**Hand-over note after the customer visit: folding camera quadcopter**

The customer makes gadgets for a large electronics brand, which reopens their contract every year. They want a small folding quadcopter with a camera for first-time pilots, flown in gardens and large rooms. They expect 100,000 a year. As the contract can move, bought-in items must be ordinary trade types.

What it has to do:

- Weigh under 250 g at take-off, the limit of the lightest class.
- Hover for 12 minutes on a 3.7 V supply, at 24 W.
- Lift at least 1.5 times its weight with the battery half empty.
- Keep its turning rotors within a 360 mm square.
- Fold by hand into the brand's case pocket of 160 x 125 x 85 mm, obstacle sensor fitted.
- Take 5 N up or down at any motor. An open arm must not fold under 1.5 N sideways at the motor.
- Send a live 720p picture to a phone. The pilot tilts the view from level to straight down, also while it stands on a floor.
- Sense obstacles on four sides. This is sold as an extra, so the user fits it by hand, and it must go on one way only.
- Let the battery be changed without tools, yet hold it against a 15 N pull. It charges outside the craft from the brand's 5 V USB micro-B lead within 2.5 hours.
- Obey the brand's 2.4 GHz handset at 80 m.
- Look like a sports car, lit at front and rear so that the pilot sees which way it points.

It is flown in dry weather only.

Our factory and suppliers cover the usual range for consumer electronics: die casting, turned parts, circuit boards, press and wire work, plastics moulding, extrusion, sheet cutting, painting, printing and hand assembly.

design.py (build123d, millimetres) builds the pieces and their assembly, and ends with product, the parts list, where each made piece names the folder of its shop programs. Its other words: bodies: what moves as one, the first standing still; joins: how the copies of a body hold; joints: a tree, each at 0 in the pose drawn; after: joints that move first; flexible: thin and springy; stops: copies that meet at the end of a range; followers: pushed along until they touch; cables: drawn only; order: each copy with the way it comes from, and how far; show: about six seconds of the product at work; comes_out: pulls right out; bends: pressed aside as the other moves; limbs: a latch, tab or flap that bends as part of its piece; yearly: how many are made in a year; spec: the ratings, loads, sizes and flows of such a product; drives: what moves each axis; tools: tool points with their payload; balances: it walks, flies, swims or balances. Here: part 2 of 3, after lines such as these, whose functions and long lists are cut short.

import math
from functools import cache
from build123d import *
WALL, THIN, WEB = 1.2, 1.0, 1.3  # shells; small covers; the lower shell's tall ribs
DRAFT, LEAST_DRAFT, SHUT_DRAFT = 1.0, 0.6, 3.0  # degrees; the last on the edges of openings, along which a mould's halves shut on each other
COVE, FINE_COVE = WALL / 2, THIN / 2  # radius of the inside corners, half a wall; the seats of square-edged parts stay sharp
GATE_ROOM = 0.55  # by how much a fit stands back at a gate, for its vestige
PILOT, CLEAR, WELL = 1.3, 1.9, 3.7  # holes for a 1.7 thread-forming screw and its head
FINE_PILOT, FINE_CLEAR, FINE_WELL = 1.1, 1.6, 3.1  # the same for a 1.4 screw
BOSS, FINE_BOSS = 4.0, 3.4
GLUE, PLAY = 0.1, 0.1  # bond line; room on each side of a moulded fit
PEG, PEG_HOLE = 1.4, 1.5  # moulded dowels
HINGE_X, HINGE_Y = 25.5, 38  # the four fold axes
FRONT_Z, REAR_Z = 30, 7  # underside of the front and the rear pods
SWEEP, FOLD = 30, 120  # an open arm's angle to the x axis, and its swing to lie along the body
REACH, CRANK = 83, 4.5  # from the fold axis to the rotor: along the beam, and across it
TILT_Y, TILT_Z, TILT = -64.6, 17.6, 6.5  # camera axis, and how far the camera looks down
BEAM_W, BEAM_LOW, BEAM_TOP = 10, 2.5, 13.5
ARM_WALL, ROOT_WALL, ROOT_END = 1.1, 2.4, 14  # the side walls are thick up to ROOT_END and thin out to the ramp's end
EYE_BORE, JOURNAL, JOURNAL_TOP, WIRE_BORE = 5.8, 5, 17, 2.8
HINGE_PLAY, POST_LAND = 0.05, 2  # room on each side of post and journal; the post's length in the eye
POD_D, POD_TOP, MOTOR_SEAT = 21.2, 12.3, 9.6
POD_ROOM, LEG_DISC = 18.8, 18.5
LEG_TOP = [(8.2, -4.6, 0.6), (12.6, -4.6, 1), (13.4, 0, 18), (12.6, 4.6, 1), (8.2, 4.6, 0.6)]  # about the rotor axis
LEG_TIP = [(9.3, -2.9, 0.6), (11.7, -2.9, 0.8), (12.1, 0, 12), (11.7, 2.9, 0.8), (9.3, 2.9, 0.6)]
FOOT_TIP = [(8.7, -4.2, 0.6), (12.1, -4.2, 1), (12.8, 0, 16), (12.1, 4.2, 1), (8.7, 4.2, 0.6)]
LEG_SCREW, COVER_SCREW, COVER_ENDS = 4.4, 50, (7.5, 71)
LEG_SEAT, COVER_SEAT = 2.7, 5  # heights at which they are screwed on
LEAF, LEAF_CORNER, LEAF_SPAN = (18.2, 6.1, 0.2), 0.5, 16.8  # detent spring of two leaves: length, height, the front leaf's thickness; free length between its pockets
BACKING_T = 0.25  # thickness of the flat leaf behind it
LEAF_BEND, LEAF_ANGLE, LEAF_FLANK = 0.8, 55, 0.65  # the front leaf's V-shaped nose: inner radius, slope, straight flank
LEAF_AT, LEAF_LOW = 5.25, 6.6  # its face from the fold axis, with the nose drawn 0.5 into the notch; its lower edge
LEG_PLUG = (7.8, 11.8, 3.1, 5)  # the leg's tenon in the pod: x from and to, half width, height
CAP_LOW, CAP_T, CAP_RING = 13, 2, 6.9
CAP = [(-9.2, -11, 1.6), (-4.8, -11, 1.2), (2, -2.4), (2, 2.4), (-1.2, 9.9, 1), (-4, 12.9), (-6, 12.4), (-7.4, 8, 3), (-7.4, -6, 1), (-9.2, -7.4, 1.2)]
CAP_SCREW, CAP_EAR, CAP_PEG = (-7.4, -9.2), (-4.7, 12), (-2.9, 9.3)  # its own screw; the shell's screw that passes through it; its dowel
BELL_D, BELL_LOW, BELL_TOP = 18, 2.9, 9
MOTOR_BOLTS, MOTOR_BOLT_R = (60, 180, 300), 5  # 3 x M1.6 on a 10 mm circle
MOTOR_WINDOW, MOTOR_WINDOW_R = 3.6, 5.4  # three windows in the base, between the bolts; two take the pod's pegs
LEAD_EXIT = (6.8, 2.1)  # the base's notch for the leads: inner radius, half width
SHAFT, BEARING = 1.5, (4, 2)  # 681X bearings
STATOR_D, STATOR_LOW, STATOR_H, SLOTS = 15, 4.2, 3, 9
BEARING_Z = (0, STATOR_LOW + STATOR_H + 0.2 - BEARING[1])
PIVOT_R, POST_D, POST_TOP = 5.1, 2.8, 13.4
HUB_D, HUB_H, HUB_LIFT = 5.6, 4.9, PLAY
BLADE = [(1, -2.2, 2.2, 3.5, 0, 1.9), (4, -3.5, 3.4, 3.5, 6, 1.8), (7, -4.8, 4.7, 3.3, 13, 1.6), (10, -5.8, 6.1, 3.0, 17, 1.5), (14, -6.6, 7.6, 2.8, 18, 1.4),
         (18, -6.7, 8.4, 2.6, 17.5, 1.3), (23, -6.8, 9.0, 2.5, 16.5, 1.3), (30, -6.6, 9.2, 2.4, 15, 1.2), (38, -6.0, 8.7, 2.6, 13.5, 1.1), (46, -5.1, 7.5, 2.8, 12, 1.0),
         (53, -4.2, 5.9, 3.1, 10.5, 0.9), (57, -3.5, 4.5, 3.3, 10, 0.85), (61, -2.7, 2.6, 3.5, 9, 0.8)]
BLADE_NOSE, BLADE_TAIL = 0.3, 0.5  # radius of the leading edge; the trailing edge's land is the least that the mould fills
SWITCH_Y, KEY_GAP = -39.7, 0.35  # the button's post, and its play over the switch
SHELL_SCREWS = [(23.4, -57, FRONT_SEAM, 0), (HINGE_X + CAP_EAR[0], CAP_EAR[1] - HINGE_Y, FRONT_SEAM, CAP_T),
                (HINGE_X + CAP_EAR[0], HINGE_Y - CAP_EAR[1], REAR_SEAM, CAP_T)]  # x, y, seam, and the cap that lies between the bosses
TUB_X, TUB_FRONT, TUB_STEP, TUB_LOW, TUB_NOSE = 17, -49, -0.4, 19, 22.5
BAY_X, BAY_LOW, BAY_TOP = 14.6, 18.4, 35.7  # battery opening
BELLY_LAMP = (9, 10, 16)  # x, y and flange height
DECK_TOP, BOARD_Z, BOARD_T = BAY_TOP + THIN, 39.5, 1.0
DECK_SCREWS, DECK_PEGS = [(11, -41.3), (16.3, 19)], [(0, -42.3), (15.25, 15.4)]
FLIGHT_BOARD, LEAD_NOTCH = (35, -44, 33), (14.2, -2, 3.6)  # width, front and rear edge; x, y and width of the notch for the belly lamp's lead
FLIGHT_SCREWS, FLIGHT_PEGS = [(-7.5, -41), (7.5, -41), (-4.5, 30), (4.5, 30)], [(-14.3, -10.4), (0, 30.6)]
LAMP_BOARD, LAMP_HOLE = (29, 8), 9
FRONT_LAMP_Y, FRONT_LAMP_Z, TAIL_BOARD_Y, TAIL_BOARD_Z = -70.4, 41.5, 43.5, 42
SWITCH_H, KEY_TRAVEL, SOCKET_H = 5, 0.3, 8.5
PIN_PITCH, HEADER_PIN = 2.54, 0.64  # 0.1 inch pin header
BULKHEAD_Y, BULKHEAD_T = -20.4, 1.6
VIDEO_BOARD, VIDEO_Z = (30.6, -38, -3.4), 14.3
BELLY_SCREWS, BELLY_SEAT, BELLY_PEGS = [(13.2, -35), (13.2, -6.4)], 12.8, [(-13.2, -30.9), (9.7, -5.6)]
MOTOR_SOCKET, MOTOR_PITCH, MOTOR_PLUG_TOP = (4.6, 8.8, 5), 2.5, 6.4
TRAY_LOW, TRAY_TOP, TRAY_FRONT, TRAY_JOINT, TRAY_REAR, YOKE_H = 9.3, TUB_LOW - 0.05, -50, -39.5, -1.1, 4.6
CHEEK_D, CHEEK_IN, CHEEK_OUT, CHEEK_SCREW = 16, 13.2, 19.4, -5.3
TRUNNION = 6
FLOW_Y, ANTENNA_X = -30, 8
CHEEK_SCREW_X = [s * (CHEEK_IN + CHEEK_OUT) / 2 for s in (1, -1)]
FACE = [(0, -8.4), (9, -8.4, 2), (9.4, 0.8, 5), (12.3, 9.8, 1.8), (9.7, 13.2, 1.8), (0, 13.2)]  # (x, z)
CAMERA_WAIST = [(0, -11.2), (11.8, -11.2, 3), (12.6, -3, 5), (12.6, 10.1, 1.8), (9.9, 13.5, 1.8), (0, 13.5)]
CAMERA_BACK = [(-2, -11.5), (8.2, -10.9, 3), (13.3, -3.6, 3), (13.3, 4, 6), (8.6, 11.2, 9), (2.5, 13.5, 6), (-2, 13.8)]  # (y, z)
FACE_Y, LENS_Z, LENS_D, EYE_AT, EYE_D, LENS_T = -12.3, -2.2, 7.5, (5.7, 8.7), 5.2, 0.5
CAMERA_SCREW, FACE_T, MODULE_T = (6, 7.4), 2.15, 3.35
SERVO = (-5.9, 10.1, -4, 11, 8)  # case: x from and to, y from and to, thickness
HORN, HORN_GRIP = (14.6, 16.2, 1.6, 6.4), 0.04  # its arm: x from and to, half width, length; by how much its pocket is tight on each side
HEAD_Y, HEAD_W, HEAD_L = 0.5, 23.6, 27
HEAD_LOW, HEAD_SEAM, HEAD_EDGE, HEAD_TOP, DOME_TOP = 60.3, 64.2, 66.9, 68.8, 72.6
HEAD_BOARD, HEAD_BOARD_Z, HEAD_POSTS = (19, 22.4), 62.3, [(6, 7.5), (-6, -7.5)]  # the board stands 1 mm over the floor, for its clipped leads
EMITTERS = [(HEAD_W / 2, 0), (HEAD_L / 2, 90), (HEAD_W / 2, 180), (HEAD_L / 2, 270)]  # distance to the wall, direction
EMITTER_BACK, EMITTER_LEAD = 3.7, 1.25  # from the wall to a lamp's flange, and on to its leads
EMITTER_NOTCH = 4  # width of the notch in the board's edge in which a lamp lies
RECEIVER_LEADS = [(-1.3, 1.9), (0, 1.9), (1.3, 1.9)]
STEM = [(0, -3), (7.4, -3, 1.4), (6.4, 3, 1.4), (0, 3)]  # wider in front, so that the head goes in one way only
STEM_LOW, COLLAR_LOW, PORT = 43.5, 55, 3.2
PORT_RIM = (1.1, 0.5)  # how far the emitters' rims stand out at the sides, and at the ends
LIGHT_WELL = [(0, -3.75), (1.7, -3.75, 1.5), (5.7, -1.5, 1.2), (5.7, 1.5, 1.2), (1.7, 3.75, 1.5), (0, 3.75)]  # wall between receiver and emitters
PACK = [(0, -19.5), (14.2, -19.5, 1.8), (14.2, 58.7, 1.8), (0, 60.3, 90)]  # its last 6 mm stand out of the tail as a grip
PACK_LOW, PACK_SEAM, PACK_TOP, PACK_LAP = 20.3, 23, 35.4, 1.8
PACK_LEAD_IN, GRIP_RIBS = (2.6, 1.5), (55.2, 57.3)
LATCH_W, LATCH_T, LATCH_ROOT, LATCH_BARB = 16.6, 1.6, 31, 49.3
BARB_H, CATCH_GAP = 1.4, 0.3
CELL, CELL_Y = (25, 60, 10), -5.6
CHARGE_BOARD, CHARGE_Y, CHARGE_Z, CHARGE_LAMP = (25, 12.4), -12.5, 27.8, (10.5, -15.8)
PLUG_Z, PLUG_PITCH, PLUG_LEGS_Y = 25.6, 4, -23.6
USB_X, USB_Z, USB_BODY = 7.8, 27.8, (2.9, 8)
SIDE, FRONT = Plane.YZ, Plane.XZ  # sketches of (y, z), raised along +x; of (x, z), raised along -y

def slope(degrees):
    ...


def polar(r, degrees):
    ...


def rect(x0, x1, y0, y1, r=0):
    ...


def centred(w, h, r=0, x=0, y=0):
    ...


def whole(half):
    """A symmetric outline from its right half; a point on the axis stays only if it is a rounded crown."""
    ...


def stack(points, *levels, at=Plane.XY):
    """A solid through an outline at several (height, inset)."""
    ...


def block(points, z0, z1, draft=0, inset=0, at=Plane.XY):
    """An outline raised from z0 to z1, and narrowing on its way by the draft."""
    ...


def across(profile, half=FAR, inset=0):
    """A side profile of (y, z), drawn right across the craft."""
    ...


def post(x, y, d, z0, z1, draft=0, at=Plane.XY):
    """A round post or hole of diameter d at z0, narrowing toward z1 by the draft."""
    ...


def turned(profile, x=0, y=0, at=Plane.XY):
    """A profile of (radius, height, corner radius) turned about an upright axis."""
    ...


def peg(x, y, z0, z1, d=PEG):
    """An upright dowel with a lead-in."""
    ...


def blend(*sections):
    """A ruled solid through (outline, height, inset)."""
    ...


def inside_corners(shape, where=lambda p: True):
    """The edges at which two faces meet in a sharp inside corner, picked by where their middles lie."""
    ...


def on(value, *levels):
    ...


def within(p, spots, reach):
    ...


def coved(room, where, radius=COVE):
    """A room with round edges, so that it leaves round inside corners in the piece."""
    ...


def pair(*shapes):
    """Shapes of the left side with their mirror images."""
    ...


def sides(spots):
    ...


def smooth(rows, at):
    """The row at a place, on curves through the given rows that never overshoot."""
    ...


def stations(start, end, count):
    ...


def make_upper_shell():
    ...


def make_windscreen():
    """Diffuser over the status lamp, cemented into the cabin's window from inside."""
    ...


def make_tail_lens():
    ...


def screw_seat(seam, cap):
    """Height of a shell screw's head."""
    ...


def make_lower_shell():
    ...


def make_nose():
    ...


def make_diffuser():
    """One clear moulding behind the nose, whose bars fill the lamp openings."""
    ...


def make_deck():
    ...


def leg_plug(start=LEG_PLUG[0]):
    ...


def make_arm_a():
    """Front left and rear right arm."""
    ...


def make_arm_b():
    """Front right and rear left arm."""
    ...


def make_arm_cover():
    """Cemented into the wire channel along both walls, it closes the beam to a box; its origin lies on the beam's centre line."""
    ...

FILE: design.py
def undercarriage(tip, length, cored):
    """A leg on the disc that closes the pod; the origin is on the rotor axis."""
    with BuildPart() as leg:
        add(blend((LEG_TOP, 0), (tip, 0.5 - length), (tip, -length, 0.4)))
        add(blend((rect(6.4, 9, -4.2, 4.2), 0), (rect(8.6, 9.2, -3.9, 3.9), -2.8)))  # gusset
        add(post(0, 0, LEG_DISC, 0, ARM_WALL) & block(rect(-POD_D, POD_D, -POD_D, LEG_DISC / 2 - GATE_ROOM), 0, ARM_WALL))  # with a flat for the gate
        add([block(leg_plug(0), 0, ARM_WALL, DRAFT), block(rect(-POD_D / 2 + 0.2, -9.2, -2, 2), 0, BEAM_LOW), block(rect(-9.4, 0, -2, 2), 0, ARM_WALL)])
        add([post(LEG_SCREW, 0, WELL + 1.9, 0.5, LEG_SEAT, 2), block(leg_plug(), 0, LEG_PLUG[3], DRAFT)])
        add([post(LEG_SCREW, 0, WELL, 0, LEG_SEAT - ARM_WALL), post(LEG_SCREW, 0, CLEAR, 0, 5)], mode=Mode.SUBTRACT)
        add(blend((rect(9.1, 10.6, -1.9, 1.9, 0.4), LEG_PLUG[3]), (rect(9.7, 10.45, -1.6, 1.6, 0.3), -cored)), mode=Mode.SUBTRACT)
    return leg.part


@cache
def make_leg():
    return undercarriage(LEG_TIP, FRONT_Z, 9)


@cache
def make_foot():
    return undercarriage(FOOT_TIP, REAR_Z, 5)


def leaf_nose():
    """Half the width of the leaf's nose, to where its flats begin."""
    return polar(LEAF_FLANK, LEAF_ANGLE)[0] + polar(2 * LEAF_BEND + LEAF[2], LEAF_ANGLE)[1]


@cache
def make_detent_leaf():
    """Lies on z = 0, its nose up."""
    length, height, t = LEAF

    def face(z, foot, tip):
        x = leaf_nose() - foot * slope(LEAF_ANGLE / 2)
        return [(length / 2, z), (x, z, foot), (0, z + x * slope(LEAF_ANGLE), tip), (-x, z, foot), (-length / 2, z)]

    with BuildPart() as leaf:
        with BuildSketch():
            RectangleRounded(length, height, LEAF_CORNER)
        extrude(amount=2)
        add(block(face(t, LEAF_BEND, LEAF_BEND + t) + face(0, LEAF_BEND + t, LEAF_BEND)[::-1], -height, height, at=FRONT), mode=Mode.INTERSECT)
    return leaf.part


def make_backing_leaf():
    """Lies flat behind the detent leaf and gives most of its force."""
    with BuildPart() as leaf:
        with BuildSketch():
            RectangleRounded(*LEAF[:2], LEAF_CORNER)
        extrude(amount=BACKING_T)
    return leaf.part


@cache
def make_hinge_cap_a():
    """Upper bearing of the front left and the rear right arm. It holds the arm and its leaves on the lower shell."""
    top, seat = CAP_LOW + CAP_T, JOURNAL / 2 + HINGE_PLAY
    narrow = seat - (JOURNAL_TOP - CAP_LOW) * slope(LEAST_DRAFT)
    with BuildPart() as cap:
        add([block(CAP, CAP_LOW, top, DRAFT), post(*CAP_EAR, BOSS - 0.2, CAP_LOW, top, LEAST_DRAFT), post(0, 0, CAP_RING, CAP_LOW, JOURNAL_TOP, LEAST_DRAFT)])
        add(turned([(0, CAP_LOW), (seat + 0.4, CAP_LOW), (seat, CAP_LOW + 0.4), (narrow, JOURNAL_TOP), (0, JOURNAL_TOP)]), mode=Mode.SUBTRACT)
        add([post(*place, d, CAP_LOW, top) for place, d in ((CAP_SCREW, FINE_CLEAR), (CAP_EAR, CLEAR), (CAP_PEG, PEG_HOLE))], mode=Mode.SUBTRACT)
    return cap.part


@cache
def make_hinge_cap_b():
    """Of the front right and the rear left arm."""
    with BuildPart() as cap:
        add(make_hinge_cap_a())
        mirror(about=Plane.XZ, mode=Mode.REPLACE)
    return cap.part


# ================================================================ Rotors
def blade_chord(r):
    """Leading edge, middle and trailing edge of the camber line at a radius, and the thickness there."""
    _, lead, trail, z, pitch, thick = smooth(BLADE, r)
    rise, camber = (trail - lead) * slope(pitch) / 2, 0.035 * (trail - lead) * min(pitch / 12, 1)
    return Vector(r, lead, z + rise), Vector(r, 0.6 * lead + 0.4 * trail, z + 0.2 * rise + 2 * camber), Vector(r, trail, z - rise), thick


@cache
def make_blade_a():
    """Turns clockwise, seen from above; the origin is on the pivot at the hub's underside."""
    sections, land = [], Vector(0, 0, BLADE_TAIL / 2)
    for r in stations(BLADE[0][0], BLADE[-1][0], 21):
        lead, middle, trail, thick = blade_chord(r)
        nose, neck = Vector(0, 0, BLADE_NOSE), lead + Vector(0, 0.85 * BLADE_NOSE, 0)
        belly = Vector(0, 0, thick) - (nose + land) / 2
        sections.append(Wire([Edge.make_bezier(neck + nose, middle + belly, trail + land), Edge.make_line(trail + land, trail - land),
                              Edge.make_bezier(trail - land, middle - belly, neck - nose), Edge.make_three_point_arc(neck - nose, lead, neck + nose)]))
    r, tip = HUB_D / 2, BLADE[-1]
    with BuildPart() as blade:
        add(Solid.make_loft(sections))
        add(block([(-5, -20), (tip[0] - 7, -20), (tip[0] - 2.4, -6), (tip[0] - 0.1, -1.6, 2), (tip[0] - 0.1, 1.4, 2), (tip[0] - 2.8, 6), (tip[0] - 7, 20), (-5, 20)], -5, 10), mode=Mode.INTERSECT)
        add(turned([(0, 0), (r - 0.08, 0), (r, BLADE[0][3]), (r, HUB_H), (0, HUB_H)]))
        add([post(0, 0, POST_D + 0.2, 0, HUB_H), post(0, 0, 4.3, POST_TOP - BELL_TOP - 2 * HUB_LIFT, HUB_H)], mode=Mode.SUBTRACT)
    return blade.part


@cache
def make_blade_b():
    """Turns anticlockwise."""
    with BuildPart() as blade:
        add(make_blade_a())
        mirror(about=Plane.XZ, mode=Mode.REPLACE)
    return blade.part


def make_motor_base():
    with BuildPart() as base:
        Cylinder(8.6, 2, align=(Align.CENTER, Align.CENTER, Align.MIN))
        Cylinder(2.7, STATOR_LOW + STATOR_H + 0.2, align=(Align.CENTER, Align.CENTER, Align.MIN))
        add([post(0, 0, BEARING[0], z, z + BEARING[1]) for z in BEARING_Z] + [post(0, 0, 3.2, 0, 9)], mode=Mode.SUBTRACT)
        add([post(*polar(MOTOR_BOLT_R, a), 1.6, 0, 2) for a in MOTOR_BOLTS] + [post(*polar(MOTOR_WINDOW_R, a + 60), MOTOR_WINDOW, 0, 2) for a in MOTOR_BOLTS], mode=Mode.SUBTRACT)
        add(block(rect(-10, -LEAD_EXIT[0], -LEAD_EXIT[1], LEAD_EXIT[1], 0.6), 0, 2), mode=Mode.SUBTRACT)
    return base.part


def make_motor_bearing():
    with BuildPart() as bearing:
        with BuildSketch():
            Circle(BEARING[0] / 2)
            Circle(SHAFT / 2 + 0.01, mode=Mode.SUBTRACT)
        extrude(amount=BEARING[1])
    return bearing.part


@cache
def make_motor_stator():
    with BuildPart() as stator:
        with BuildSketch(Plane.XY.offset(STATOR_LOW)):
            Circle(STATOR_D / 2)
            Circle(STATOR_D / 2 - 0.6, mode=Mode.SUBTRACT)
            with PolarLocations(STATOR_D / 2, SLOTS, 180 / SLOTS):
                Rectangle(2, 1, mode=Mode.SUBTRACT)
            with PolarLocations(5.1, SLOTS):
                Rectangle(4, 1.2)
            Circle(3.5)
            Circle(2.7, mode=Mode.SUBTRACT)
        extrude(amount=STATOR_H)
    return stator.part


def make_motor_winding():
    with BuildPart() as winding:
        coil = block(centred(2.5, STATOR_H + 1.6, 1, y=STATOR_LOW + STATOR_H / 2), 3.7, 6.6, at=SIDE)
        add([coil.rotate(Axis.Z, 360 * k / SLOTS) for k in range(SLOTS)])
        add(post(0, 0, 9.4, STATOR_LOW - 1.1, STATOR_LOW - 0.5).cut(post(0, 0, 8, 0, 9)))
        add(make_motor_stator(), mode=Mode.SUBTRACT)
    return winding.part

def make_motor_bell():
    r = BELL_D / 2
    window = [(3.1, 0, 0.7), (6.9, -2.5, 0.9), (7.5, 0, 4), (6.9, 2.5, 0.9)]
    with BuildPart() as bell:
        add(turned([(0, -0.9), (SHAFT / 2, -0.9), (SHAFT / 2, -0.45), (0.55, -0.45), (0.55, -0.1), (SHAFT / 2, -0.1), (SHAFT / 2, 7.5), (1.5, 7.5), (1.5, BELL_TOP - 0.7), (r - 0.5, BELL_TOP - 0.7),
                    (r - 0.5, BELL_LOW), (r, BELL_LOW), (r, BELL_TOP, 0.5), (1, BELL_TOP), (0.9, BELL_TOP - 0.2), (SHAFT / 2, BELL_TOP - 0.2), (0.6, BELL_TOP + 0.1), (0, BELL_TOP + 0.1)]))
        add([block(window, BELL_TOP - 1, BELL_TOP + 1).rotate(Axis.Z, a) for a in (58, 122, 238, 302)], mode=Mode.SUBTRACT)
        add([post(s * PIVOT_R, 0, POST_D, BELL_TOP, POST_TOP) for s in (1, -1)])
        add([post(s * PIVOT_R, 0, 1.6, BELL_TOP, POST_TOP) for s in (1, -1)], mode=Mode.SUBTRACT)
    return bell.part


def make_motor_magnet():  # a ring of twelve poles
    with BuildPart() as magnet:
        with BuildSketch(Plane.XY.offset(STATOR_LOW - 0.4)):
            Circle(BELL_D / 2 - 0.5)
            Circle(STATOR_D / 2 + 0.25, mode=Mode.SUBTRACT)
        extrude(amount=STATOR_H + 0.8)
    return magnet.part


def make_motor_clip():
    with BuildPart() as clip:
        with BuildSketch(Plane.XY.offset(-0.42)):
            Circle(1.4)
            Circle(0.56, mode=Mode.SUBTRACT)
            Rectangle(2, 0.8, align=(Align.MIN, Align.CENTER), mode=Mode.SUBTRACT)
        extrude(amount=0.3)
    return clip.part


def pan_screw(d, length, head, high, point=0.0):
    """A cross-head screw: the origin is under its head, the shank points to -z."""
    with BuildPart() as screw:
        add(turned([(0, -length), (d / 2 - (point * d * 0.4 or 0.15), -length), (d / 2, -length + (point * d or 0.15)), (d / 2, 0), (head / 2, 0), (head / 2, high, min(0.6 * high, head / 6)), (0, high)]))
        add([blend((centred(w, h), high + 0.01), (centred(min(w, 0.6), min(h, 0.6)), high - 0.55 * d)) for w, h in ((0.55 * head, 0.4), (0.4, 0.55 * head))], mode=Mode.SUBTRACT)
    return screw.part


# ================================================================ Belly housing and camera
def yoke_plan(rear, corner=1.6):
    return whole([(0, TRAY_FRONT), (CHEEK_IN, TRAY_FRONT), (CHEEK_IN, TILT_Y), (CHEEK_OUT, TILT_Y), (CHEEK_OUT, -57), (TUB_X, -49), (TUB_X, rear, corner), (0, rear)])


def cheek_half(way, wall=0.0):
    """The upper (1) or lower (-1) half of the left cheek, or with wall the room in it."""
    barrel = post(TILT_Y, TILT_Z, CHEEK_D - 2 * wall, CHEEK_IN - 1, CHEEK_OUT + 1, at=SIDE)
    return barrel & block(rect(CHEEK_IN + wall, CHEEK_OUT - wall, TILT_Y - (2.9 if wall else 12), TILT_Y + 12), TILT_Z, TILT_Z + 10 * way, DRAFT)


def cheek_rooms(way):
    return pair(coved(cheek_half(way, ARM_WALL), lambda p: not on(p.Z, TILT_Z)))


def cheek_bores():
    return post(TILT_Y, TILT_Z, TRUNNION + 0.2, -CHEEK_OUT - 1, CHEEK_OUT + 1, at=SIDE)


def horn_seat():
    """A block in the left cheek with a tight pocket, into which the servo's horn is pressed."""
    top, arm = TILT_Z - TRUNNION / 2 - 0.3, rect(HORN[0], HORN[1], TILT_Y - HORN[2], TILT_Y + HORN[2], 0.2)
    seat = block(rect(CHEEK_IN + 0.5, CHEEK_OUT - 0.5, TILT_Y - 3.4, TILT_Y + HORN[2] + WALL), top, top - 6, -LEAST_DRAFT) & cheek_half(-1, ARM_WALL / 2)
    return seat, stack(arm, (TILT_Z - HORN[3] - 0.3, HORN_GRIP), (top - 0.4, HORN_GRIP), (top + 0.01, -0.15))


@cache
def make_belly_tray():
    rear, top = TRAY_REAR, TRAY_TOP
    keel = [(-80, TILT_Z - YOKE_H), (-45.3, TILT_Z - YOKE_H), (-44, TRAY_LOW), (rear - 2, TRAY_LOW), (rear + 1, TRAY_LOW + 3), (rear + 1, 30), (-80, 30)]
    hollow = lambda wall: stack(yoke_plan(rear, 1.6 + wall / 2), (top + wall, wall), (TILT_Z, wall), (5, wall + (TILT_Z - 5) * slope(DRAFT))) & across(keel, inset=wall)
    with BuildPart() as tray:
        add(hollow(0))
        add(pair(cheek_half(-1)))
        add([coved(hollow(ARM_WALL), lambda p: p.Z < TILT_Z - YOKE_H + ARM_WALL + 0.1), *cheek_rooms(-1), cheek_bores(), across([(-80, TILT_Z), (TRAY_JOINT, TILT_Z), (TRAY_JOINT + 0.2, top), (TRAY_JOINT + 0.2, 30), (-80, 30)])], mode=Mode.SUBTRACT)
        seat, pocket = horn_seat()
        add(seat)
        add(pocket, mode=Mode.SUBTRACT)
        add([post(x, y, WELL + 2, VIDEO_Z, TRAY_LOW + 0.5, -DRAFT) for x, y in sides(BELLY_SCREWS)])
        add([post(x, y, 2.8, VIDEO_Z, TRAY_LOW + 0.5, -DRAFT).fuse(peg(x, y, VIDEO_Z, TUB_LOW + 0.9, PEG + 0.2)) for x, y in BELLY_PEGS])  # dowels through the board into the shell
        # Hood of the downward flow sensor, and its seat
        add([post(0, FLOW_Y, 8, TRAY_LOW + 0.2, TRAY_LOW - 2.2, 12), block(centred(10.2, 10.2, 0.8, y=FLOW_Y), TRAY_LOW + 0.5, TRAY_LOW + 3, DRAFT)])
        fillet(inside_corners(tray.part, lambda p: within(p, [(0, FLOW_Y)], 7.5) or on(p.Z, TILT_Z - YOKE_H) and abs(p.X) < CHEEK_IN), COVE)
        add([post(0, FLOW_Y, 5.2, 5, 14), block(centred(8.2, 8.2, y=FLOW_Y), TRAY_LOW + ARM_WALL, 14)], mode=Mode.SUBTRACT)
        add([post(x, y, WELL, BELLY_SEAT, 5, -DRAFT).fuse(post(x, y, CLEAR, 15, 10)) for x, y in sides(BELLY_SCREWS)], mode=Mode.SUBTRACT)
        add([post(x, TILT_Y + CHEEK_SCREW, FINE_PILOT, TILT_Z, TILT_Z - 4.3) for x in CHEEK_SCREW_X], mode=Mode.SUBTRACT)
        # Vent slots along both lower edges, and the antenna's hole
        add([block(centred(7, 1.3, 0.5, s * 11.6, y), 8, TRAY_LOW + 1.5) for s in (1, -1) for y in (-27, -24, -21, -18, -15, -12)], mode=Mode.SUBTRACT)
        add(pair(*(block(rect(15.9, 18, y, y + 6), 8, TRAY_LOW + 0.6) for y in (-32.7, -21.7))), mode=Mode.SUBTRACT)
        add(block(centred(2, 2.2, 0.6, ANTENNA_X, rear - 2.4), 8, 13), mode=Mode.SUBTRACT)
    return tray.part


def behind_yoke():
    return across([(TRAY_JOINT, 10), (TRAY_JOINT - 0.1, TUB_LOW - 0.2), (TRAY_JOINT - 2, 25), (0, 25), (0, 10)], 25)


@cache
def make_yoke_cap():
    lid = lambda wall: block(yoke_plan(TRAY_JOINT + 4), TILT_Z - wall, TILT_Z + YOKE_H - wall, DRAFT, wall)
    with BuildPart() as cap:
        add(lid(0))
        add(pair(cheek_half(1)))
        add([coved(lid(ARM_WALL), lambda p: on(p.Z, TILT_Z + YOKE_H - ARM_WALL)), *cheek_rooms(1), cheek_bores(), behind_yoke()], mode=Mode.SUBTRACT)
        add([post(x, TILT_Y + CHEEK_SCREW, FINE_WELL, TILT_Z + WALL, 30, -DRAFT).fuse(post(x, TILT_Y + CHEEK_SCREW, FINE_CLEAR, 10, 20)) for x in CHEEK_SCREW_X], mode=Mode.SUBTRACT)
    return cap.part


@cache
def make_cheek_cap():
    """The dome on a cheek; z points outward from the cheek's face."""
    with BuildPart() as cap:
        add(turned([(0, 3.2), (4.2, 3.2, 7), (6.7, 1.2), (8.7, 1, 0.5), (8.7, 0), (5.8, 0), (3.9, 1.9, 3), (TRUNNION / 2 + 0.01, 2), (TRUNNION / 2, -1.2), (TRUNNION / 2 - 0.3, -1.6), (2.05, -1.6), (1.95, 2.1), (0, 2.1)]))
    return cap.part


def trunnion_half(way):
    """Half of the hollow trunnion through which the camera's leads run."""
    return post(0, 0, TRUNNION, -12, -CHEEK_IN - 2.2, at=SIDE) & across(rect(0, 9 * way, -9, 9))


def camera_bores():
    return [post(0, 0, 3.8, -20, -5, at=SIDE), post(0, 0, TRUNNION + 0.2, 8, 20, at=SIDE)]


@cache
def make_camera_front():
    facing = lambda *sections: blend(*sections).transform_shape(FRONT.reverse_transform)
    panel, inner, seat = -FACE_Y - 0.4, -FACE_Y - FACE_T, 5.35
    with BuildPart() as front:
        add(facing((whole(CAMERA_WAIST), 0), (whole(FACE), -FACE_Y)))
        add(trunnion_half(-1))
        add([facing((whole(CAMERA_WAIST), 0, ARM_WALL), (whole(FACE), inner - THIN, 0.95)), block(whole(FACE), inner - THIN, inner, DRAFT, 0.95, FRONT)], mode=Mode.SUBTRACT)
        add([block(whole(FACE), panel, 15, inset=1, at=FRONT), *camera_bores()], mode=Mode.SUBTRACT)
        # Screw bosses, the camera module's seat and a rib that backs the servo
        add([post(x, z, FINE_BOSS - 0.2, 0, inner + 0.2, -DRAFT, FRONT) for x, z in sides([CAMERA_SCREW])])
        add(block(whole([(seat, LENS_Z - seat), (seat, LENS_Z + seat, 0.6)]), inner - 4, inner + 0.2, -LEAST_DRAFT, at=FRONT))
        fillet(inside_corners(front.part, lambda p: on(-p.Y, inner)), COVE)
        add(block(centred(THIN, 3, x=6.6, y=2.5), 0.1 - SERVO[2], inner + 0.2, -LEAST_DRAFT, at=FRONT))
        add(block(centred(8.2, 8.2, y=LENS_Z), inner, 0, -LEAST_DRAFT, at=FRONT), mode=Mode.SUBTRACT)
        add([post(x, z, FINE_PILOT, 0, 5, at=FRONT) for x, z in sides([CAMERA_SCREW])], mode=Mode.SUBTRACT)
        # Three lens seats; only the large one goes through
        add([post(x, z, d + 2 * PLAY, panel - LENS_T, 15, at=FRONT) for x, z, d in (*sides([(*EYE_AT, EYE_D)]), (0, LENS_Z, LENS_D))] + [post(0, LENS_Z, 5.2, 5, 15, at=FRONT)], mode=Mode.SUBTRACT)
    return front.part


@cache
def make_camera_back():
    hollow = lambda wall, outline=whole(CAMERA_WAIST): block(outline, 0, -15, DRAFT, wall, FRONT) & across(CAMERA_BACK, inset=wall)
    chin, cheek, brow = CAMERA_WAIST[1:4]
    flanks = hollow(ARM_WALL, whole([(2 * chin[0] - cheek[0], 2 * chin[1] - cheek[1]), cheek, (brow[0], 2 * brow[1])]))  # the room's two sides, run out above and below
    rib = lambda x, height, front: block(centred(THIN, height, x=x), -front, -15, -LEAST_DRAFT, at=FRONT) & hollow(ARM_WALL / 2)
    with BuildPart() as back:
        add(hollow(0))
        add(coved(flanks, lambda p: abs(p.X) > 9 and across(CAMERA_BACK, inset=ARM_WALL).shell().distance_to(p) < 1e-3) & hollow(ARM_WALL), mode=Mode.SUBTRACT)
        # Cradle of the servo, and the screws' wells
        add([rib(x, 24, 4) for x in (-1.5, 7.5)])
        fillet(inside_corners(back.part, lambda p: abs(p.X) < 9), FINE_COVE)
        add([rib(SERVO[0] - 0.8, 7, 5), *(post(x, z, FINE_WELL + 1.9, 0, -15, -LEAST_DRAFT, FRONT) & hollow(ARM_WALL / 2) for x, z in sides([CAMERA_SCREW]))])
        add(block(rect(SERVO[0] - GLUE, SERVO[1], -SERVO[4] / 2 - GLUE, SERVO[4] / 2 + GLUE), -SERVO[3] - GLUE, 1, -LEAST_DRAFT, at=FRONT), mode=Mode.SUBTRACT)
        add(trunnion_half(1))
        add(camera_bores(), mode=Mode.SUBTRACT)
        add([post(x, z, FINE_WELL, -WALL, -16, -LEAST_DRAFT, FRONT).fuse(post(x, z, FINE_CLEAR, 1, -2, at=FRONT)) for x, z in sides([CAMERA_SCREW])], mode=Mode.SUBTRACT)
    return back.part


def disc(d):
    with BuildPart() as lens:
        Cylinder(d / 2, LENS_T, align=(Align.CENTER, Align.CENTER, Align.MIN))
    return lens.part


def make_lens_window():
    return disc(LENS_D)


def make_dummy_lens():
    return disc(EYE_D)


def make_camera_module():
    """An 8 x 8 module; the origin is on the shoulder round its lens, which looks along +z."""
    with BuildPart() as module:
        Box(8, 8, MODULE_T, align=(Align.CENTER, Align.CENTER, Align.MAX))
        add(turned([(0, 0), (2.5, 0), (2.5, 0.9), (1.4, 0.9), (1, 0.5), (0, 0.6)]))
    return module.part


def make_servo_case():
    with BuildPart() as case:
        add(block(rect(SERVO[2], SERVO[3], -SERVO[4] / 2, SERVO[4] / 2, 0.6), SERVO[0], SERVO[1], at=SIDE))
        add(post(0, 0, 3.05, SERVO[1] - 3, SERVO[1], at=SIDE), mode=Mode.SUBTRACT)
    return case.part


def make_servo_horn():
    with BuildPart() as horn:
        add([post(0, 0, 3, SERVO[1] - 2.9, SERVO[1] + 0.2, at=SIDE), post(0, 0, TRUNNION, SERVO[1] + 0.1, HORN[1], at=SIDE)])
        add(stack(rect(HORN[0], HORN[1], -HORN[2], HORN[2], 0.2), (-1, 0), (0.3 - HORN[3], 0), (-HORN[3], 0.15)))
    return horn.part


# ================================================================ Obstacle head; its origin is on its upright axis
HEAD = centred(HEAD_W, HEAD_L, 5)


def emitter_ports(d, inner, outer=None):
    return [post(0, HEAD_SEAM, d, wall + inner, wall + (outer or PORT_RIM[a % 180 > 0]), at=SIDE).rotate(Axis.Z, a) for wall, a in EMITTERS]


@cache
def make_head_base():
    with BuildPart() as base:
        add(stack(HEAD, (HEAD_SEAM, 0), (HEAD_LOW + 0.7, 0.1), (HEAD_LOW, 0.7)))
        add([p & block(centred(40, 40), 0, HEAD_SEAM) for p in emitter_ports(PORT + 2.1, -0.8)])
        add(block(whole(STEM), HEAD_LOW, STEM_LOW, LEAST_DRAFT))  # reaches past the pins and slides over their socket
        add([block(HEAD, HEAD_SEAM, HEAD_LOW + THIN, DRAFT + 1, WALL), block(whole(STEM), STEM_LOW, HEAD_SEAM, -LEAST_DRAFT, WALL), *emitter_ports(PORT, -2, 2)], mode=Mode.SUBTRACT)
        fillet(inside_corners(base.part, lambda p: on(p.Z, HEAD_LOW, HEAD_LOW + THIN)), FINE_COVE)
        # Posts that carry the board and take the cap's pegs
        add([post(x, y, 5.2, HEAD_LOW + 0.5, HEAD_BOARD_Z).fuse(post(x, y, 3.9, HEAD_BOARD_Z, HEAD_SEAM)) for x, y in HEAD_POSTS])
        add([post(x, y, 1.5, HEAD_LOW + THIN, HEAD_SEAM) for x, y in HEAD_POSTS], mode=Mode.SUBTRACT)
    return base.part


@cache
def make_head_cap():
    plateau = centred(12, 20, 2)
    dome = lambda wall: blend((HEAD, HEAD_SEAM, wall), (HEAD, HEAD_EDGE - 0.4 - 0.7 * wall, wall + 0.08), (HEAD, HEAD_EDGE - 0.9 * wall, 0.5 + 0.8 * wall), (plateau, HEAD_TOP - wall, 0.2 * wall))
    with BuildPart() as cap:
        add(dome(0))
        add([p & block(centred(40, 40), HEAD_SEAM, 80) for p in emitter_ports(PORT + 2.1, -0.8)])
        add([dome(WALL), post(0, 0, 4.6, 60, 80), *emitter_ports(PORT, -2, 2)], mode=Mode.SUBTRACT)
        add([post(x, y, 2.4, HEAD_SEAM, HEAD_TOP - 0.8, -DRAFT).fuse(post(x, y, 1.5 - 2 * GLUE, HEAD_SEAM, HEAD_SEAM - 2.2)) for x, y in HEAD_POSTS])
        # A wall down to the board keeps the emitters' light off the receiver, and holds the board down as the head is plugged in
        foot, roof = HEAD_BOARD_Z + 0.8 + PLAY / 2, HEAD_TOP - WALL + 0.2
        add(block(whole(LIGHT_WELL), foot, roof, -LEAST_DRAFT).cut(block(whole(LIGHT_WELL), foot, roof, LEAST_DRAFT, THIN + 0.05)))
    return cap.part


def make_ir_emitter():
    """A 3 mm lamp that looks along +x from its flange, its leads bent down to the board."""
    back, drop = -EMITTER_LEAD - 0.25, HEAD_BOARD_Z + 0.8 - HEAD_SEAM
    with BuildPart() as lamp:
        add(turned([(0, 0), (1.85, 0), (1.85, 1), (1.5, 1), (1.5, 5.2, 1.45), (0, 5.2)], at=SIDE))
        add([block([(0.1, 0.25), (back, 0.25), (back, drop), (back + 0.5, drop), (back + 0.5, -0.25), (0.1, -0.25)], y - 0.25, y + 0.25, at=FRONT) for y in (-PIN_PITCH / 2, PIN_PITCH / 2)])
    return lamp.part


def make_ir_receiver():
    foot = HEAD_BOARD_Z + 0.8
    with BuildPart() as receiver:
        add(turned([(0, 66.4), (2.6, 66.4), (2.6, 67.4), (2.2, 67.4), (2.2, DOME_TOP, 2.15), (0, DOME_TOP)]))
        add([block(centred(0.5, 0.5, x=x, y=y), foot, 66.5) for x, y in RECEIVER_LEADS])
    return receiver.part


def header_pins():
    return [(k - 1.5) * PIN_PITCH for k in range(4)]


def make_head_pin():
    with BuildPart() as pin:
        add(block(centred(HEADER_PIN, HEADER_PIN), BOARD_Z + 4.5, HEAD_BOARD_Z))
    return pin.part


def make_head_plug():
    """The header's insulator."""
    with BuildPart() as plug:
        add(block(centred(4 * PIN_PITCH, PIN_PITCH), HEAD_BOARD_Z - 2.5, HEAD_BOARD_Z))
        add([make_head_pin().translate((x, 0, 0)) for x in header_pins()], mode=Mode.SUBTRACT)
    return plug.part


def make_head_socket():
    with BuildPart() as socket:
        add(block(centred(4 * PIN_PITCH, PIN_PITCH), 0, SOCKET_H))
        add([block(centred(HEADER_PIN - 0.02, HEADER_PIN - 0.02, x=x), 2, SOCKET_H) for x in header_pins()], mode=Mode.SUBTRACT)
    return socket.part


# ================================================================ Battery pack
def latch_gap():
    """The gap in the tray's rear wall, over the latch's end."""
    return block(rect(-LATCH_W / 2 - 1, LATCH_W / 2 + 1, PACK[-1][1] - 4, PACK[-1][1] + 4), PACK_LOW + THIN, PACK_SEAM + PACK_LAP, -SHUT_DRAFT)


def latch_slots():
    return pair(block(rect(LATCH_W / 2, LATCH_W / 2 + 1, LATCH_ROOT, PACK[-1][1] + 4), 15, PACK_SEAM))


def latch_stop():
    """The notch in the cover whose top keeps the latch from being bent too far."""
    return block(rect(-LATCH_W / 2 - 1, LATCH_W / 2 + 1, PACK[-1][1] - 3, PACK[-1][1] + 4), PACK_SEAM + 1.8, PACK_SEAM - 1, -SHUT_DRAFT)


def pack_windows():
    """For the power socket and the USB socket."""
    return [block(centred(w + 0.4, 4, x=x, y=PACK[0][1]), z + h / 2 + 0.25, PACK_SEAM - 1, -SHUT_DRAFT) for x, z, w, h in ((0, PLUG_Z, 8, 5), (USB_X, USB_Z, *USB_BODY))]


@cache
def make_pack_tray():
    floor, w, front, inner, (run, rise) = PACK_LOW + THIN, LATCH_W / 2, PACK[0][1], THIN + GLUE + ARM_WALL, PACK_LEAD_IN
    with BuildPart() as lip:  # locates the cover, which is cemented over it all round
        add([block(whole(PACK), floor - 0.2, PACK_SEAM, inset=THIN / 2), block(whole(PACK), PACK_SEAM, PACK_SEAM + PACK_LAP, LEAST_DRAFT, THIN + GLUE)])
        add(block(whole([(0, front + inner), (PACK[1][0] - inner, front + inner), (PACK[1][0] - inner, PACK[2][1] - inner), (0, PACK[2][1] - inner)]), floor - 0.3, PACK_SEAM + PACK_LAP, -LEAST_DRAFT), mode=Mode.SUBTRACT)
        add([block(centred(gap, 4.2, y=CHARGE_Y - BOARD_T / 2), z, 30, -LEAST_DRAFT) for gap, z in ((CHARGE_BOARD[0] + 0.4, floor - 0.3), (40, PACK_SEAM))] + [block(rect(-4.6, USB_X + 2.2, -30, front + 3), PACK_SEAM, 30)], mode=Mode.SUBTRACT)
    with BuildPart() as tray:
        add(block(whole(PACK), PACK_SEAM, PACK_LOW, DRAFT))
        add(block(whole(PACK), PACK_LOW + 0.1, BAY_LOW + 0.2, DRAFT, 0.1).cut(block(whole(PACK), 10, 30, inset=1.3), across(rect(-30, 51.5, 0, 40))))  # skirt of the grip
        add(block(whole(PACK), PACK_SEAM, floor, DRAFT, THIN), mode=Mode.SUBTRACT)
        add(lip.part)
        fillet(inside_corners(tray.part, lambda p: on(p.Z, floor) and abs(p.X) > w and p.Y > 0), FINE_COVE)
        # Lead-in onto the rails
        add(across([(front + 1.5, floor - 0.2), (front + run + 1.8, floor - 0.2), (front + 1.5, PACK_SEAM - 0.4)], PACK[1][0] - 1.5))
        add(across([(front - run, PACK_LOW + 2 * rise), (front + 2 * run, PACK_LOW - rise), (front - run, PACK_LOW - rise)]), mode=Mode.SUBTRACT)
        # Latch: a tapering tongue of the floor, with a barb, and ribs for the thumb under its end
        add(across([(LATCH_ROOT - 8, floor - 0.2), (PACK[2][1] + 4, floor - 0.2), (LATCH_ROOT + 4, PACK_LOW + LATCH_T), (LATCH_ROOT - 3, PACK_LOW + LATCH_T)], PACK[1][0] - 1.5) & across(rect(0, PACK[2][1] - 1.5, 0, 40)))
        add([latch_gap(), *latch_slots()], mode=Mode.SUBTRACT)
        add(across([(LATCH_BARB - 4, PACK_LOW), (LATCH_BARB - 0.6, PACK_LOW - BARB_H), (LATCH_BARB, PACK_LOW - BARB_H), (LATCH_BARB, PACK_LOW + 0.2), (LATCH_BARB - 4, PACK_LOW + 0.2)], w))
        add([block(centred(12, THIN, 0.4, y=y - 0.8), PACK_LOW + 0.1, PACK_LOW - 1.2, 2) for y in GRIP_RIBS])
    return tray.part


@cache
def make_pack_cover():
    ceiling, rear = PACK_TOP - THIN / 2, CELL_Y + CELL[1] + FINE_COVE
    with BuildPart() as cover:
        add(stack(whole(PACK), (PACK_SEAM, 0), (PACK_TOP - 0.5, 0.13), (PACK_TOP, 0.6)))
        add(block(whole(PACK), PACK_SEAM, PACK_TOP - THIN, LEAST_DRAFT, THIN), mode=Mode.SUBTRACT)
        add([block(centred(18, THIN, 0.4, y=y + 0.4), PACK_TOP - 0.1, PACK_TOP + 0.8, 5) for y in GRIP_RIBS])  # for the finger that pinches against the latch
        # Walls at both ends of the cell: the front one lets the leads through, the rear one also keeps the latch off the pouch
        add(pair(block(rect(6, 13.6, CELL_Y - FINE_COVE - THIN, CELL_Y - FINE_COVE), PACK_SEAM + PACK_LAP + 0.2, ceiling, -LEAST_DRAFT)))
        add(block(rect(-10, 10, rear, rear + THIN), PACK_SEAM + 1.2, ceiling, -LEAST_DRAFT))
        # Ribs that hold the board, and windows for the power socket, the USB socket and the lamp
        add(pair(*(block(rect(11.3, 13.6, y, y + THIN), PACK_SEAM + 1.2, ceiling, -LEAST_DRAFT) for y in (CHARGE_Y + 2 * PLAY, CHARGE_Y - BOARD_T - 2 * PLAY - THIN))))
        fillet(inside_corners(cover.part, lambda p: p.Z < PACK_TOP - THIN / 2), FINE_COVE)
        add([*pack_windows(), latch_stop()], mode=Mode.SUBTRACT)
        add(post(*CHARGE_LAMP, 1.6, PACK_TOP - 2, PACK_TOP), mode=Mode.SUBTRACT)
    return cover.part


def make_cell():
    with BuildPart() as cell:
        Box(*CELL, align=(Align.CENTER, Align.MIN, Align.MAX))
        fillet(cell.edges().filter_by(Axis.Y), 2)
    return cell.part


def power_blades(y0, y1, play=0):
    return [block(centred(0.8 + play, 3.2 + play, x=s * PLUG_PITCH / 2), -y0, -y1, at=FRONT) for s in (1, -1)]


def make_power_plug():
    """Two blades on a grooved body that hangs from the flight board on its legs and drops into the bulkhead; the origin is on the bulkhead's rear face."""
    legs, board = PLUG_LEGS_Y - BULKHEAD_Y, BOARD_Z - PLUG_Z
    with BuildPart() as plug:
        add([block(centred(8, 5), -0.8, 3.5, at=FRONT), block(centred(10, 5), -0.8, -0.05, at=FRONT), block(centred(10, 5), BULKHEAD_T + 0.05, BULKHEAD_T + 0.85, at=FRONT)])
        add(block(centred(8, 3, y=legs), -2.5, board))
        add(power_blades(0.5, 5.4))
    return plug.part


def make_power_socket():
    """The origin is on the face that stands on the board; its mouth looks along -y."""
    depth = CHARGE_Y - BOARD_T - PACK[0][1]
    with BuildPart() as socket:
        add(block(centred(8, 5), 0, depth, at=FRONT))
        add(power_blades(-depth, -1, 0.08), mode=Mode.SUBTRACT)
    return socket.part


def make_usb_socket():
    """Upright USB micro-B socket, with the standard's mouth of 6.9 x 1.85."""
    mouth = whole([(0, -0.93), (2.7, -0.93), (3.45, -0.2), (3.45, 0.93), (0, 0.93)])
    with BuildPart() as socket:
        add([block(mouth, 0, 5.8, inset=-0.3, at=FRONT), block(centred(*USB_BODY[::-1], 0.4), 0, 1.2, at=FRONT)])
        add(block(mouth, 2, 6, at=FRONT), mode=Mode.SUBTRACT)
        add(block(centred(5, 0.6, y=0.35), 1.5, 4.7, at=FRONT))
    return socket.part


# ================================================================ Circuit boards
def bare_board(outline, holes, d, thickness=BOARD_T, dowels=(), dowel_d=PEG_HOLE):
    with BuildPart() as board:
        add(block(outline, 0, thickness))
        for x, y, size in [(*p, d) for p in holes] + [(*p, dowel_d) for p in dowels]:
            add(post(x, y, size, 0, thickness), mode=Mode.SUBTRACT)
    return board.part


def make_flight_board():
    (w, front, rear), (x, y, gap) = FLIGHT_BOARD, LEAD_NOTCH
    corners = rect(-w / 2, w / 2, front, rear, 2)
    notch = [(w / 2, y - gap / 2, 0.5), (x, y - gap / 2, 1), (x, y + gap / 2, 1), (w / 2, y + gap / 2, 0.5)]
    return bare_board(corners[:2] + notch + corners[2:], FLIGHT_SCREWS, FINE_CLEAR, dowels=FLIGHT_PEGS)


def make_video_board():
    w, front, rear = VIDEO_BOARD
    return bare_board(rect(-w / 2, w / 2, front, rear, 1.5), sides(BELLY_SCREWS), CLEAR, dowels=BELLY_PEGS, dowel_d=PEG_HOLE + 0.2)


def make_lamp_board():
    return bare_board(centred(*LAMP_BOARD, 1), sides([(LAMP_HOLE, 0)]), FINE_CLEAR)


def make_head_board():
    outline, half = [], EMITTER_NOTCH / 2
    for wall, a in EMITTERS:  # one side with its notch, and the corner after it
        edge, end = (v / 2 for v in HEAD_BOARD[::-1 if a % 180 else 1])
        floor = wall - EMITTER_BACK - PLAY
        side = [(edge, -half, 0.5), (floor, -half, 0.5), (floor, half, 0.5), (edge, half, 0.5), (edge, end, 3)]
        outline += [(*tuple(Vector(x, y).rotate(Axis.Z, a))[:2], r) for x, y, r in side]
    return bare_board(outline, HEAD_POSTS, 4.2, 0.8)


def make_charge_board():
    return bare_board(centred(*CHARGE_BOARD, 1), [], 0)


def make_power_switch():
    with BuildPart() as switch:
        Box(6, 6, 3.5, align=(Align.CENTER, Align.CENTER, Align.MIN))
        add([post(0, 0, 4.4, 1.5 - KEY_TRAVEL, 3), post(0, 0, 3.6, 3, 4)], mode=Mode.SUBTRACT)
    return switch.part


def make_switch_key():
    with BuildPart() as key:
        add(turned([(0, 1.5), (2.15, 1.5), (2.15, 3), (1.75, 3), (1.75, SWITCH_H, 0.2), (0, SWITCH_H)]))
    return key.part


def make_barometer_pad():
    """Keeps light and the rotors' gusts off the barometer, which stands free in its pocket."""
    with BuildPart() as pad:
        Box(6, 6, 3, align=(Align.CENTER, Align.CENTER, Align.MIN))
        Box(3.6, 3.6, 1.5, align=(Align.CENTER, Align.CENTER, Align.MIN), mode=Mode.SUBTRACT)
    return pad.part


def motor_pins(z0, z1, size=HEADER_PIN):
    return [block(centred(size, size, y=k * MOTOR_PITCH), z0, z1) for k in (-1, 0, 1)]


def motor_plug_plan():
    """Two corners are cut off, so that the plug goes in one way only."""
    w, l = MOTOR_SOCKET[0] / 2 - 0.7, MOTOR_SOCKET[1] / 2 - 0.7
    return [(-w, -l), (w - 0.8, -l), (w, 0.8 - l), (w, l - 0.8), (w - 0.8, l), (-w, l)]


def make_motor_socket():
    with BuildPart() as socket:
        add(block(centred(*MOTOR_SOCKET[:2]), 0, MOTOR_SOCKET[2]))
        add(block(motor_plug_plan(), 1, MOTOR_SOCKET[2], inset=-PLAY), mode=Mode.SUBTRACT)
        add(motor_pins(0, 4))
    return socket.part


def make_motor_plug():
    with BuildPart() as plug:
        add([block(motor_plug_plan(), 1, MOTOR_PLUG_TOP), block(centred(*MOTOR_SOCKET[:2]), MOTOR_PLUG_TOP - 0.8, MOTOR_PLUG_TOP)])
        add(motor_pins(1, 4.4, HEADER_PIN - 0.02), mode=Mode.SUBTRACT)
    return plug.part


def make_belly_lamp():
    """A 5 mm lamp: flange on z = 0, leads below."""
    with BuildPart() as lamp:
        add(turned([(0, 0), (2.9, 0), (2.9, 1), (2.5, 1), (2.5, 8.6, 2.45), (0, 8.6)]))
        add(block(centred(3, 0.5), -4, 0))
    return lamp.part


# ================================================================ Where the copies stand
def wrap(degrees):
    return (degrees + 180) % 360 - 180


BOARD_TOP = BOARD_Z + BOARD_T
PHASE_X, PHASE_Y = 10.8, {True: -29, False: 17}  # the motors' sockets on the flight board, front and rear

class Corner:
    """One arm with its rotor. hand: 1 for arm and blades A, -1 for B; rotor and blades: their bearings as they lie at rest."""

    def __init__(self, name, n, arm, side, front, rotor, blades):
        self.name, self.n, self.arm, self.side, self.front, self.hand = name, n, arm, side, front, side if front else -side
        self.heading = 90 - side * (90 + SWEEP if front else 90 - SWEEP)
        self.pivot = Pos(side * HINGE_X, -HINGE_Y if front else HINGE_Y, FRONT_Z if front else REAR_Z)
        self.hinge = self.pivot * Rot(0, 0, self.heading)
        self.beam = self.hinge * Pos(0, -self.hand * CRANK)
        self.pod = self.beam * Pos(REACH, 0)
        self.motor = self.pod * Pos(0, 0, MOTOR_SEAT)
        self.bell = self.motor * Rot(0, 0, rotor - self.heading)
        self.swing = [wrap(b - rotor - 180 * k) for k, b in enumerate(blades)]  # of each blade from the radial
        self.posts = [self.bell * Rot(0, 0, 180 * k) * Pos(PIVOT_R, 0) for k in (0, 1)]
        self.blades = [p * Pos(0, 0, BELL_TOP + HUB_LIFT) * Rot(0, 0, s) for p, s in zip(self.posts, self.swing)]
        self.leaf = self.pivot * Pos(-side * (LEAF_AT + LEAF[2]), 0, LEAF_LOW + LEAF[1] / 2) * Rot(0, 90 * side, 0) * Rot(0, 0, 90)
        self.backing = self.leaf * Pos(0, 0, -BACKING_T)
        self.cap = self.pivot * Rot(0, 0, 90 - 90 * side)
        self.socket = Pos(side * PHASE_X, PHASE_Y[front], BOARD_TOP)
        # For folding, both blades are laid back along the beam
        turn = wrap(2 * (self.heading + 90 - rotor)) / 2
        self.stowed = {f"{name} rotor": turn, **{f"{name} blade {k + 1}": wrap(self.heading + 180 + 15 * self.hand - rotor - turn - 180 * k) - s for k, s in enumerate(self.swing)}}
        self.spread = {f"{name} blade {k + 1}": -s for k, s in enumerate(self.swing)}


CORNERS = [Corner("front left", 1, "Arm A-1", 1, True, -96, (-106, -19)), Corner("front right", 2, "Arm B-1", -1, True, -102, (-115, 168)),
           Corner("rear left", 3, "Arm B-2", 1, False, -173, (-84, 103)), Corner("rear right", 4, "Arm A-2", -1, False, -85, (-86, 120))]
FLIP = Rot(180, 0, 0)  # a screw driven from below
CAMERA = Pos(0, TILT_Y, TILT_Z) * Rot(TILT, 0, 0)
FORWARD, BACKWARD = Rot(90, 0, 0), Rot(-90, 0, 0)  # z turned toward the nose; toward the tail
HEAD_AT = Pos(0, HEAD_Y, 0)
LENS_Y = FACE_Y + 0.4 + LENS_T
FRONT_LAMPS, TAIL_LAMPS = Pos(0, FRONT_LAMP_Y, FRONT_LAMP_Z) * FORWARD, Pos(0, TAIL_BOARD_Y, TAIL_BOARD_Z) * Rot(0, 0, 180)
CHARGER = Pos(0, CHARGE_Y, CHARGE_Z) * FORWARD

# Sockets and solder holes on the boards, in each board's own coordinates
BATTERY_PADS = [(s * PLUG_PITCH / 2, PLUG_LEGS_Y) for s in (-1, 1)]
VIDEO_SOCKET, FRONT_LAMP_SOCKET, TAIL_LAMP_SOCKET, BELLY_LAMP_SOCKET = (-13.3, -40.6), (13.3, -40.6), (-11, 29.4), (13.8, -9)
VIDEO_LEAD, LAMP_LEAD, CELL_PADS, THERMISTOR_PAD = (0, -25.6), (0, -2.3), [(x, 3.6) for x, _ in BATTERY_PADS], (4.9, 4.4)
SERVO_PLUG, FLOW_PLUG, PLUGS_Z, CAMERA_PLUG = -7.9, 7.4, VIDEO_Z + 2.5, (-0.5, -33.1)  # x and height of the sockets at the video board's front edge; the camera's flat socket
RADIO_MODULE, BAROMETER, ANTENNA_PAD = (0, -13), (-11.5, -5), (0, 22.6)

if __name__ == "__main__":
    arm_a, arm_b, arm_cover, leg, foot, leaf = make_arm_a(), make_arm_b(), make_arm_cover(), make_leg(), make_foot(), make_detent_leaf()
    blade_a, blade_b, lamp_board, cheek_cap, dummy_lens, emitter = make_blade_a(), make_blade_b(), make_lamp_board(), make_cheek_cap(), make_dummy_lens(), make_ir_emitter()
    base, bearing, stator, winding = make_motor_base(), make_motor_bearing(), make_motor_stator(), make_motor_winding()
    cap_a, cap_b, backing, motor_socket, motor_plug = make_hinge_cap_a(), make_hinge_cap_b(), make_backing_leaf(), make_motor_socket(), make_motor_plug()
    bell, magnet, clip, module, pin = make_motor_bell(), make_motor_magnet(), make_motor_clip(), make_camera_module(), make_head_pin()
    stout_screw, shell_screw = (pan_screw(1.7, length, 3.2, 1.4, 0.8) for length in (6, 8))
    short_screw, fine_screw, long_screw = (pan_screw(1.4, length, 2.7, 1.15, 0.8) for length in (4, 5, 6))
    motor_screw, blade_screw = pan_screw(1.6, 3, 3.2, 1.3), pan_screw(1.6, 3, 4, 0.6)
    assembly = Compound(children=[
        Pos() * make_lower_shell(),  # Lower shell-1
        Pos() * make_upper_shell(),  # Upper shell-1
        Pos() * make_windscreen(),  # Windscreen-1
        Pos() * make_tail_lens(),  # Tail lens-1
        Pos() * make_nose(),  # Nose-1
        Pos() * make_diffuser(),  # Diffuser-1
        Pos() * make_deck(),  # Deck-1
        Pos(0, 0, BOARD_Z) * make_flight_board(),  # Flight board-1
        Pos(0, SWITCH_Y, BOARD_TOP) * make_power_switch(),  # Power switch-1
        Pos(0, SWITCH_Y, BOARD_TOP) * make_switch_key(),  # Switch key-1
        Pos(0, HEAD_Y, BOARD_TOP) * make_head_socket(),  # Head socket-1
        *[c.socket * motor_socket for c in CORNERS],  # Motor socket
        *[c.socket * motor_plug for c in CORNERS],  # Motor plug
        Pos(*BAROMETER, BOARD_TOP) * make_barometer_pad(),  # Barometer pad-1
        *[place * lamp_board for place in (FRONT_LAMPS, TAIL_LAMPS)],  # Lamp board
        Pos(*BELLY_LAMP) * FLIP * Rot(0, 0, 90) * make_belly_lamp(),  # Belly lamp-1
        Pos(0, BULKHEAD_Y, PLUG_Z) * make_power_plug(),  # Power plug-1
        *[c.hinge * arm_a for c in CORNERS if c.hand > 0],  # Arm A
        *[c.hinge * arm_b for c in CORNERS if c.hand < 0],  # Arm B
        *[c.beam * arm_cover for c in CORNERS],  # Arm cover
        *[c.pod * leg for c in CORNERS if c.front],  # Leg
        *[c.pod * foot for c in CORNERS if not c.front],  # Foot
        *[c.leaf * leaf for c in CORNERS],  # Detent leaf
        *[c.backing * backing for c in CORNERS],  # Backing leaf
        *[c.cap * cap_a for c in CORNERS if c.hand > 0],  # Hinge cap A
        *[c.cap * cap_b for c in CORNERS if c.hand < 0],  # Hinge cap B
        *[c.cap * Pos(CAP_SCREW[0], c.hand * CAP_SCREW[1], CAP_LOW + CAP_T) * long_screw for c in CORNERS],  # Cap screw
        *[c.motor * base for c in CORNERS],  # Motor base
        *[c.motor * Pos(0, 0, z) * bearing for c in CORNERS for z in BEARING_Z],  # Motor bearing
        *[c.motor * stator for c in CORNERS],  # Motor stator
        *[c.motor * winding for c in CORNERS],  # Motor winding
        *[c.bell * bell for c in CORNERS],  # Motor bell
        *[c.bell * magnet for c in CORNERS],  # Motor magnet
        *[c.bell * clip for c in CORNERS],  # Motor clip
        *[place * blade_a for c in CORNERS if c.hand > 0 for place in c.blades],  # Blade A
        *[place * blade_b for c in CORNERS if c.hand < 0 for place in c.blades],  # Blade B
        *[place * Pos(0, 0, POST_TOP) * blade_screw for c in CORNERS for place in c.posts],  # Blade screw
        *[c.motor * Pos(*polar(MOTOR_BOLT_R, a), -ARM_WALL) * FLIP * motor_screw for c in CORNERS for a in MOTOR_BOLTS],  # Motor screw
        *[c.pod * Pos(LEG_SCREW, 0, LEG_SEAT - ARM_WALL) * FLIP * stout_screw for c in CORNERS],  # Leg screw
        *[c.beam * Pos(COVER_SCREW, 0, COVER_SEAT - THIN) * FLIP * fine_screw for c in CORNERS],  # Cover screw
        *[Pos(x, y, screw_seat(z, cap)) * FLIP * shell_screw for x, y, z, cap in sides(SHELL_SCREWS)],  # Shell screw
        *[Pos(x, y, DECK_TOP) * fine_screw for x, y in sides(DECK_SCREWS)],  # Deck screw
        *[Pos(x, y, BOARD_TOP) * short_screw for x, y in FLIGHT_SCREWS],  # Board screw
        *[TAIL_LAMPS * Pos(s * LAMP_HOLE, 0, BOARD_T) * short_screw for s in (1, -1)],  # Board screw
        *[Pos(s * LAMP_HOLE, FRONT_LAMP_Y + 0.1 + WEB, FRONT_LAMP_Z) * BACKWARD * long_screw for s in (1, -1)],  # Nose screw
        Pos() * make_belly_tray(),  # Belly tray-1
        Pos() * make_yoke_cap(),  # Yoke cap-1
        *[Pos(s * CHEEK_OUT, TILT_Y, TILT_Z) * Rot(0, s * 90, 0) * cheek_cap for s in (1, -1)],  # Cheek cap
        Pos(0, 0, VIDEO_Z) * make_video_board(),  # Video board-1
        *[Pos(x, y, BELLY_SEAT) * FLIP * stout_screw for x, y in sides(BELLY_SCREWS)],  # Belly screw
        *[Pos(x, TILT_Y + CHEEK_SCREW, TILT_Z + WALL) * fine_screw for x in CHEEK_SCREW_X],  # Cheek screw
        CAMERA * make_camera_front(),  # Camera front-1
        CAMERA * make_camera_back(),  # Camera back-1
        CAMERA * Pos(0, LENS_Y, LENS_Z) * FORWARD * make_lens_window(),  # Lens window-1
        *[CAMERA * Pos(x, LENS_Y, z) * FORWARD * dummy_lens for x, z in sides([EYE_AT])],  # Dummy lens
        CAMERA * Pos(0, FACE_Y + FACE_T, LENS_Z) * FORWARD * module,  # Camera module-1
        Pos(0, FLOW_Y, TRAY_LOW + ARM_WALL) * FLIP * module,  # Flow sensor-1
        CAMERA * make_servo_case(),  # Servo case-1
        Pos(0, TILT_Y, TILT_Z) * make_servo_horn(),  # Servo horn-1
        *[CAMERA * Pos(x, WALL, z) * BACKWARD * fine_screw for x, z in sides([CAMERA_SCREW])],  # Camera screw
        HEAD_AT * make_head_base(),  # Head base-1
        HEAD_AT * make_head_cap(),  # Head cap-1
        HEAD_AT * Pos(0, 0, HEAD_BOARD_Z) * make_head_board(),  # Head board-1
        HEAD_AT * make_head_plug(),  # Head plug-1
        *[HEAD_AT * Pos(x, 0) * pin for x in header_pins()],  # Head pin
        HEAD_AT * make_ir_receiver(),  # IR receiver-1
        *[HEAD_AT * Rot(0, 0, a) * Pos(wall - EMITTER_BACK, 0, HEAD_SEAM) * emitter for wall, a in EMITTERS],  # IR emitter
        Pos() * make_pack_tray(),  # Pack tray-1
        Pos() * make_pack_cover(),  # Pack cover-1
        Pos(0, CELL_Y, PACK_TOP - THIN - GLUE) * make_cell(),  # Cell-1
        CHARGER * make_charge_board(),  # Charge board-1
        Pos(0, CHARGE_Y - BOARD_T, PLUG_Z) * make_power_socket(),  # Power socket-1
        Pos(USB_X, CHARGE_Y - BOARD_T, USB_Z) * Rot(0, -90, 0) * make_usb_socket(),  # USB socket-1
    ])


# ================================================================ The product
def at(place, *point):
    return [round(v, 3) for v in (place * Pos(*point or (0, 0, 0))).position]


def copies(name, first, last):
    return [f"{name}-{k}" for k in range(first, last + 1)]


def moulded(folder, material="ABS", finish="#1c1d1e plastic"):
    return {"folder": folder, "material": material, "finish": finish}
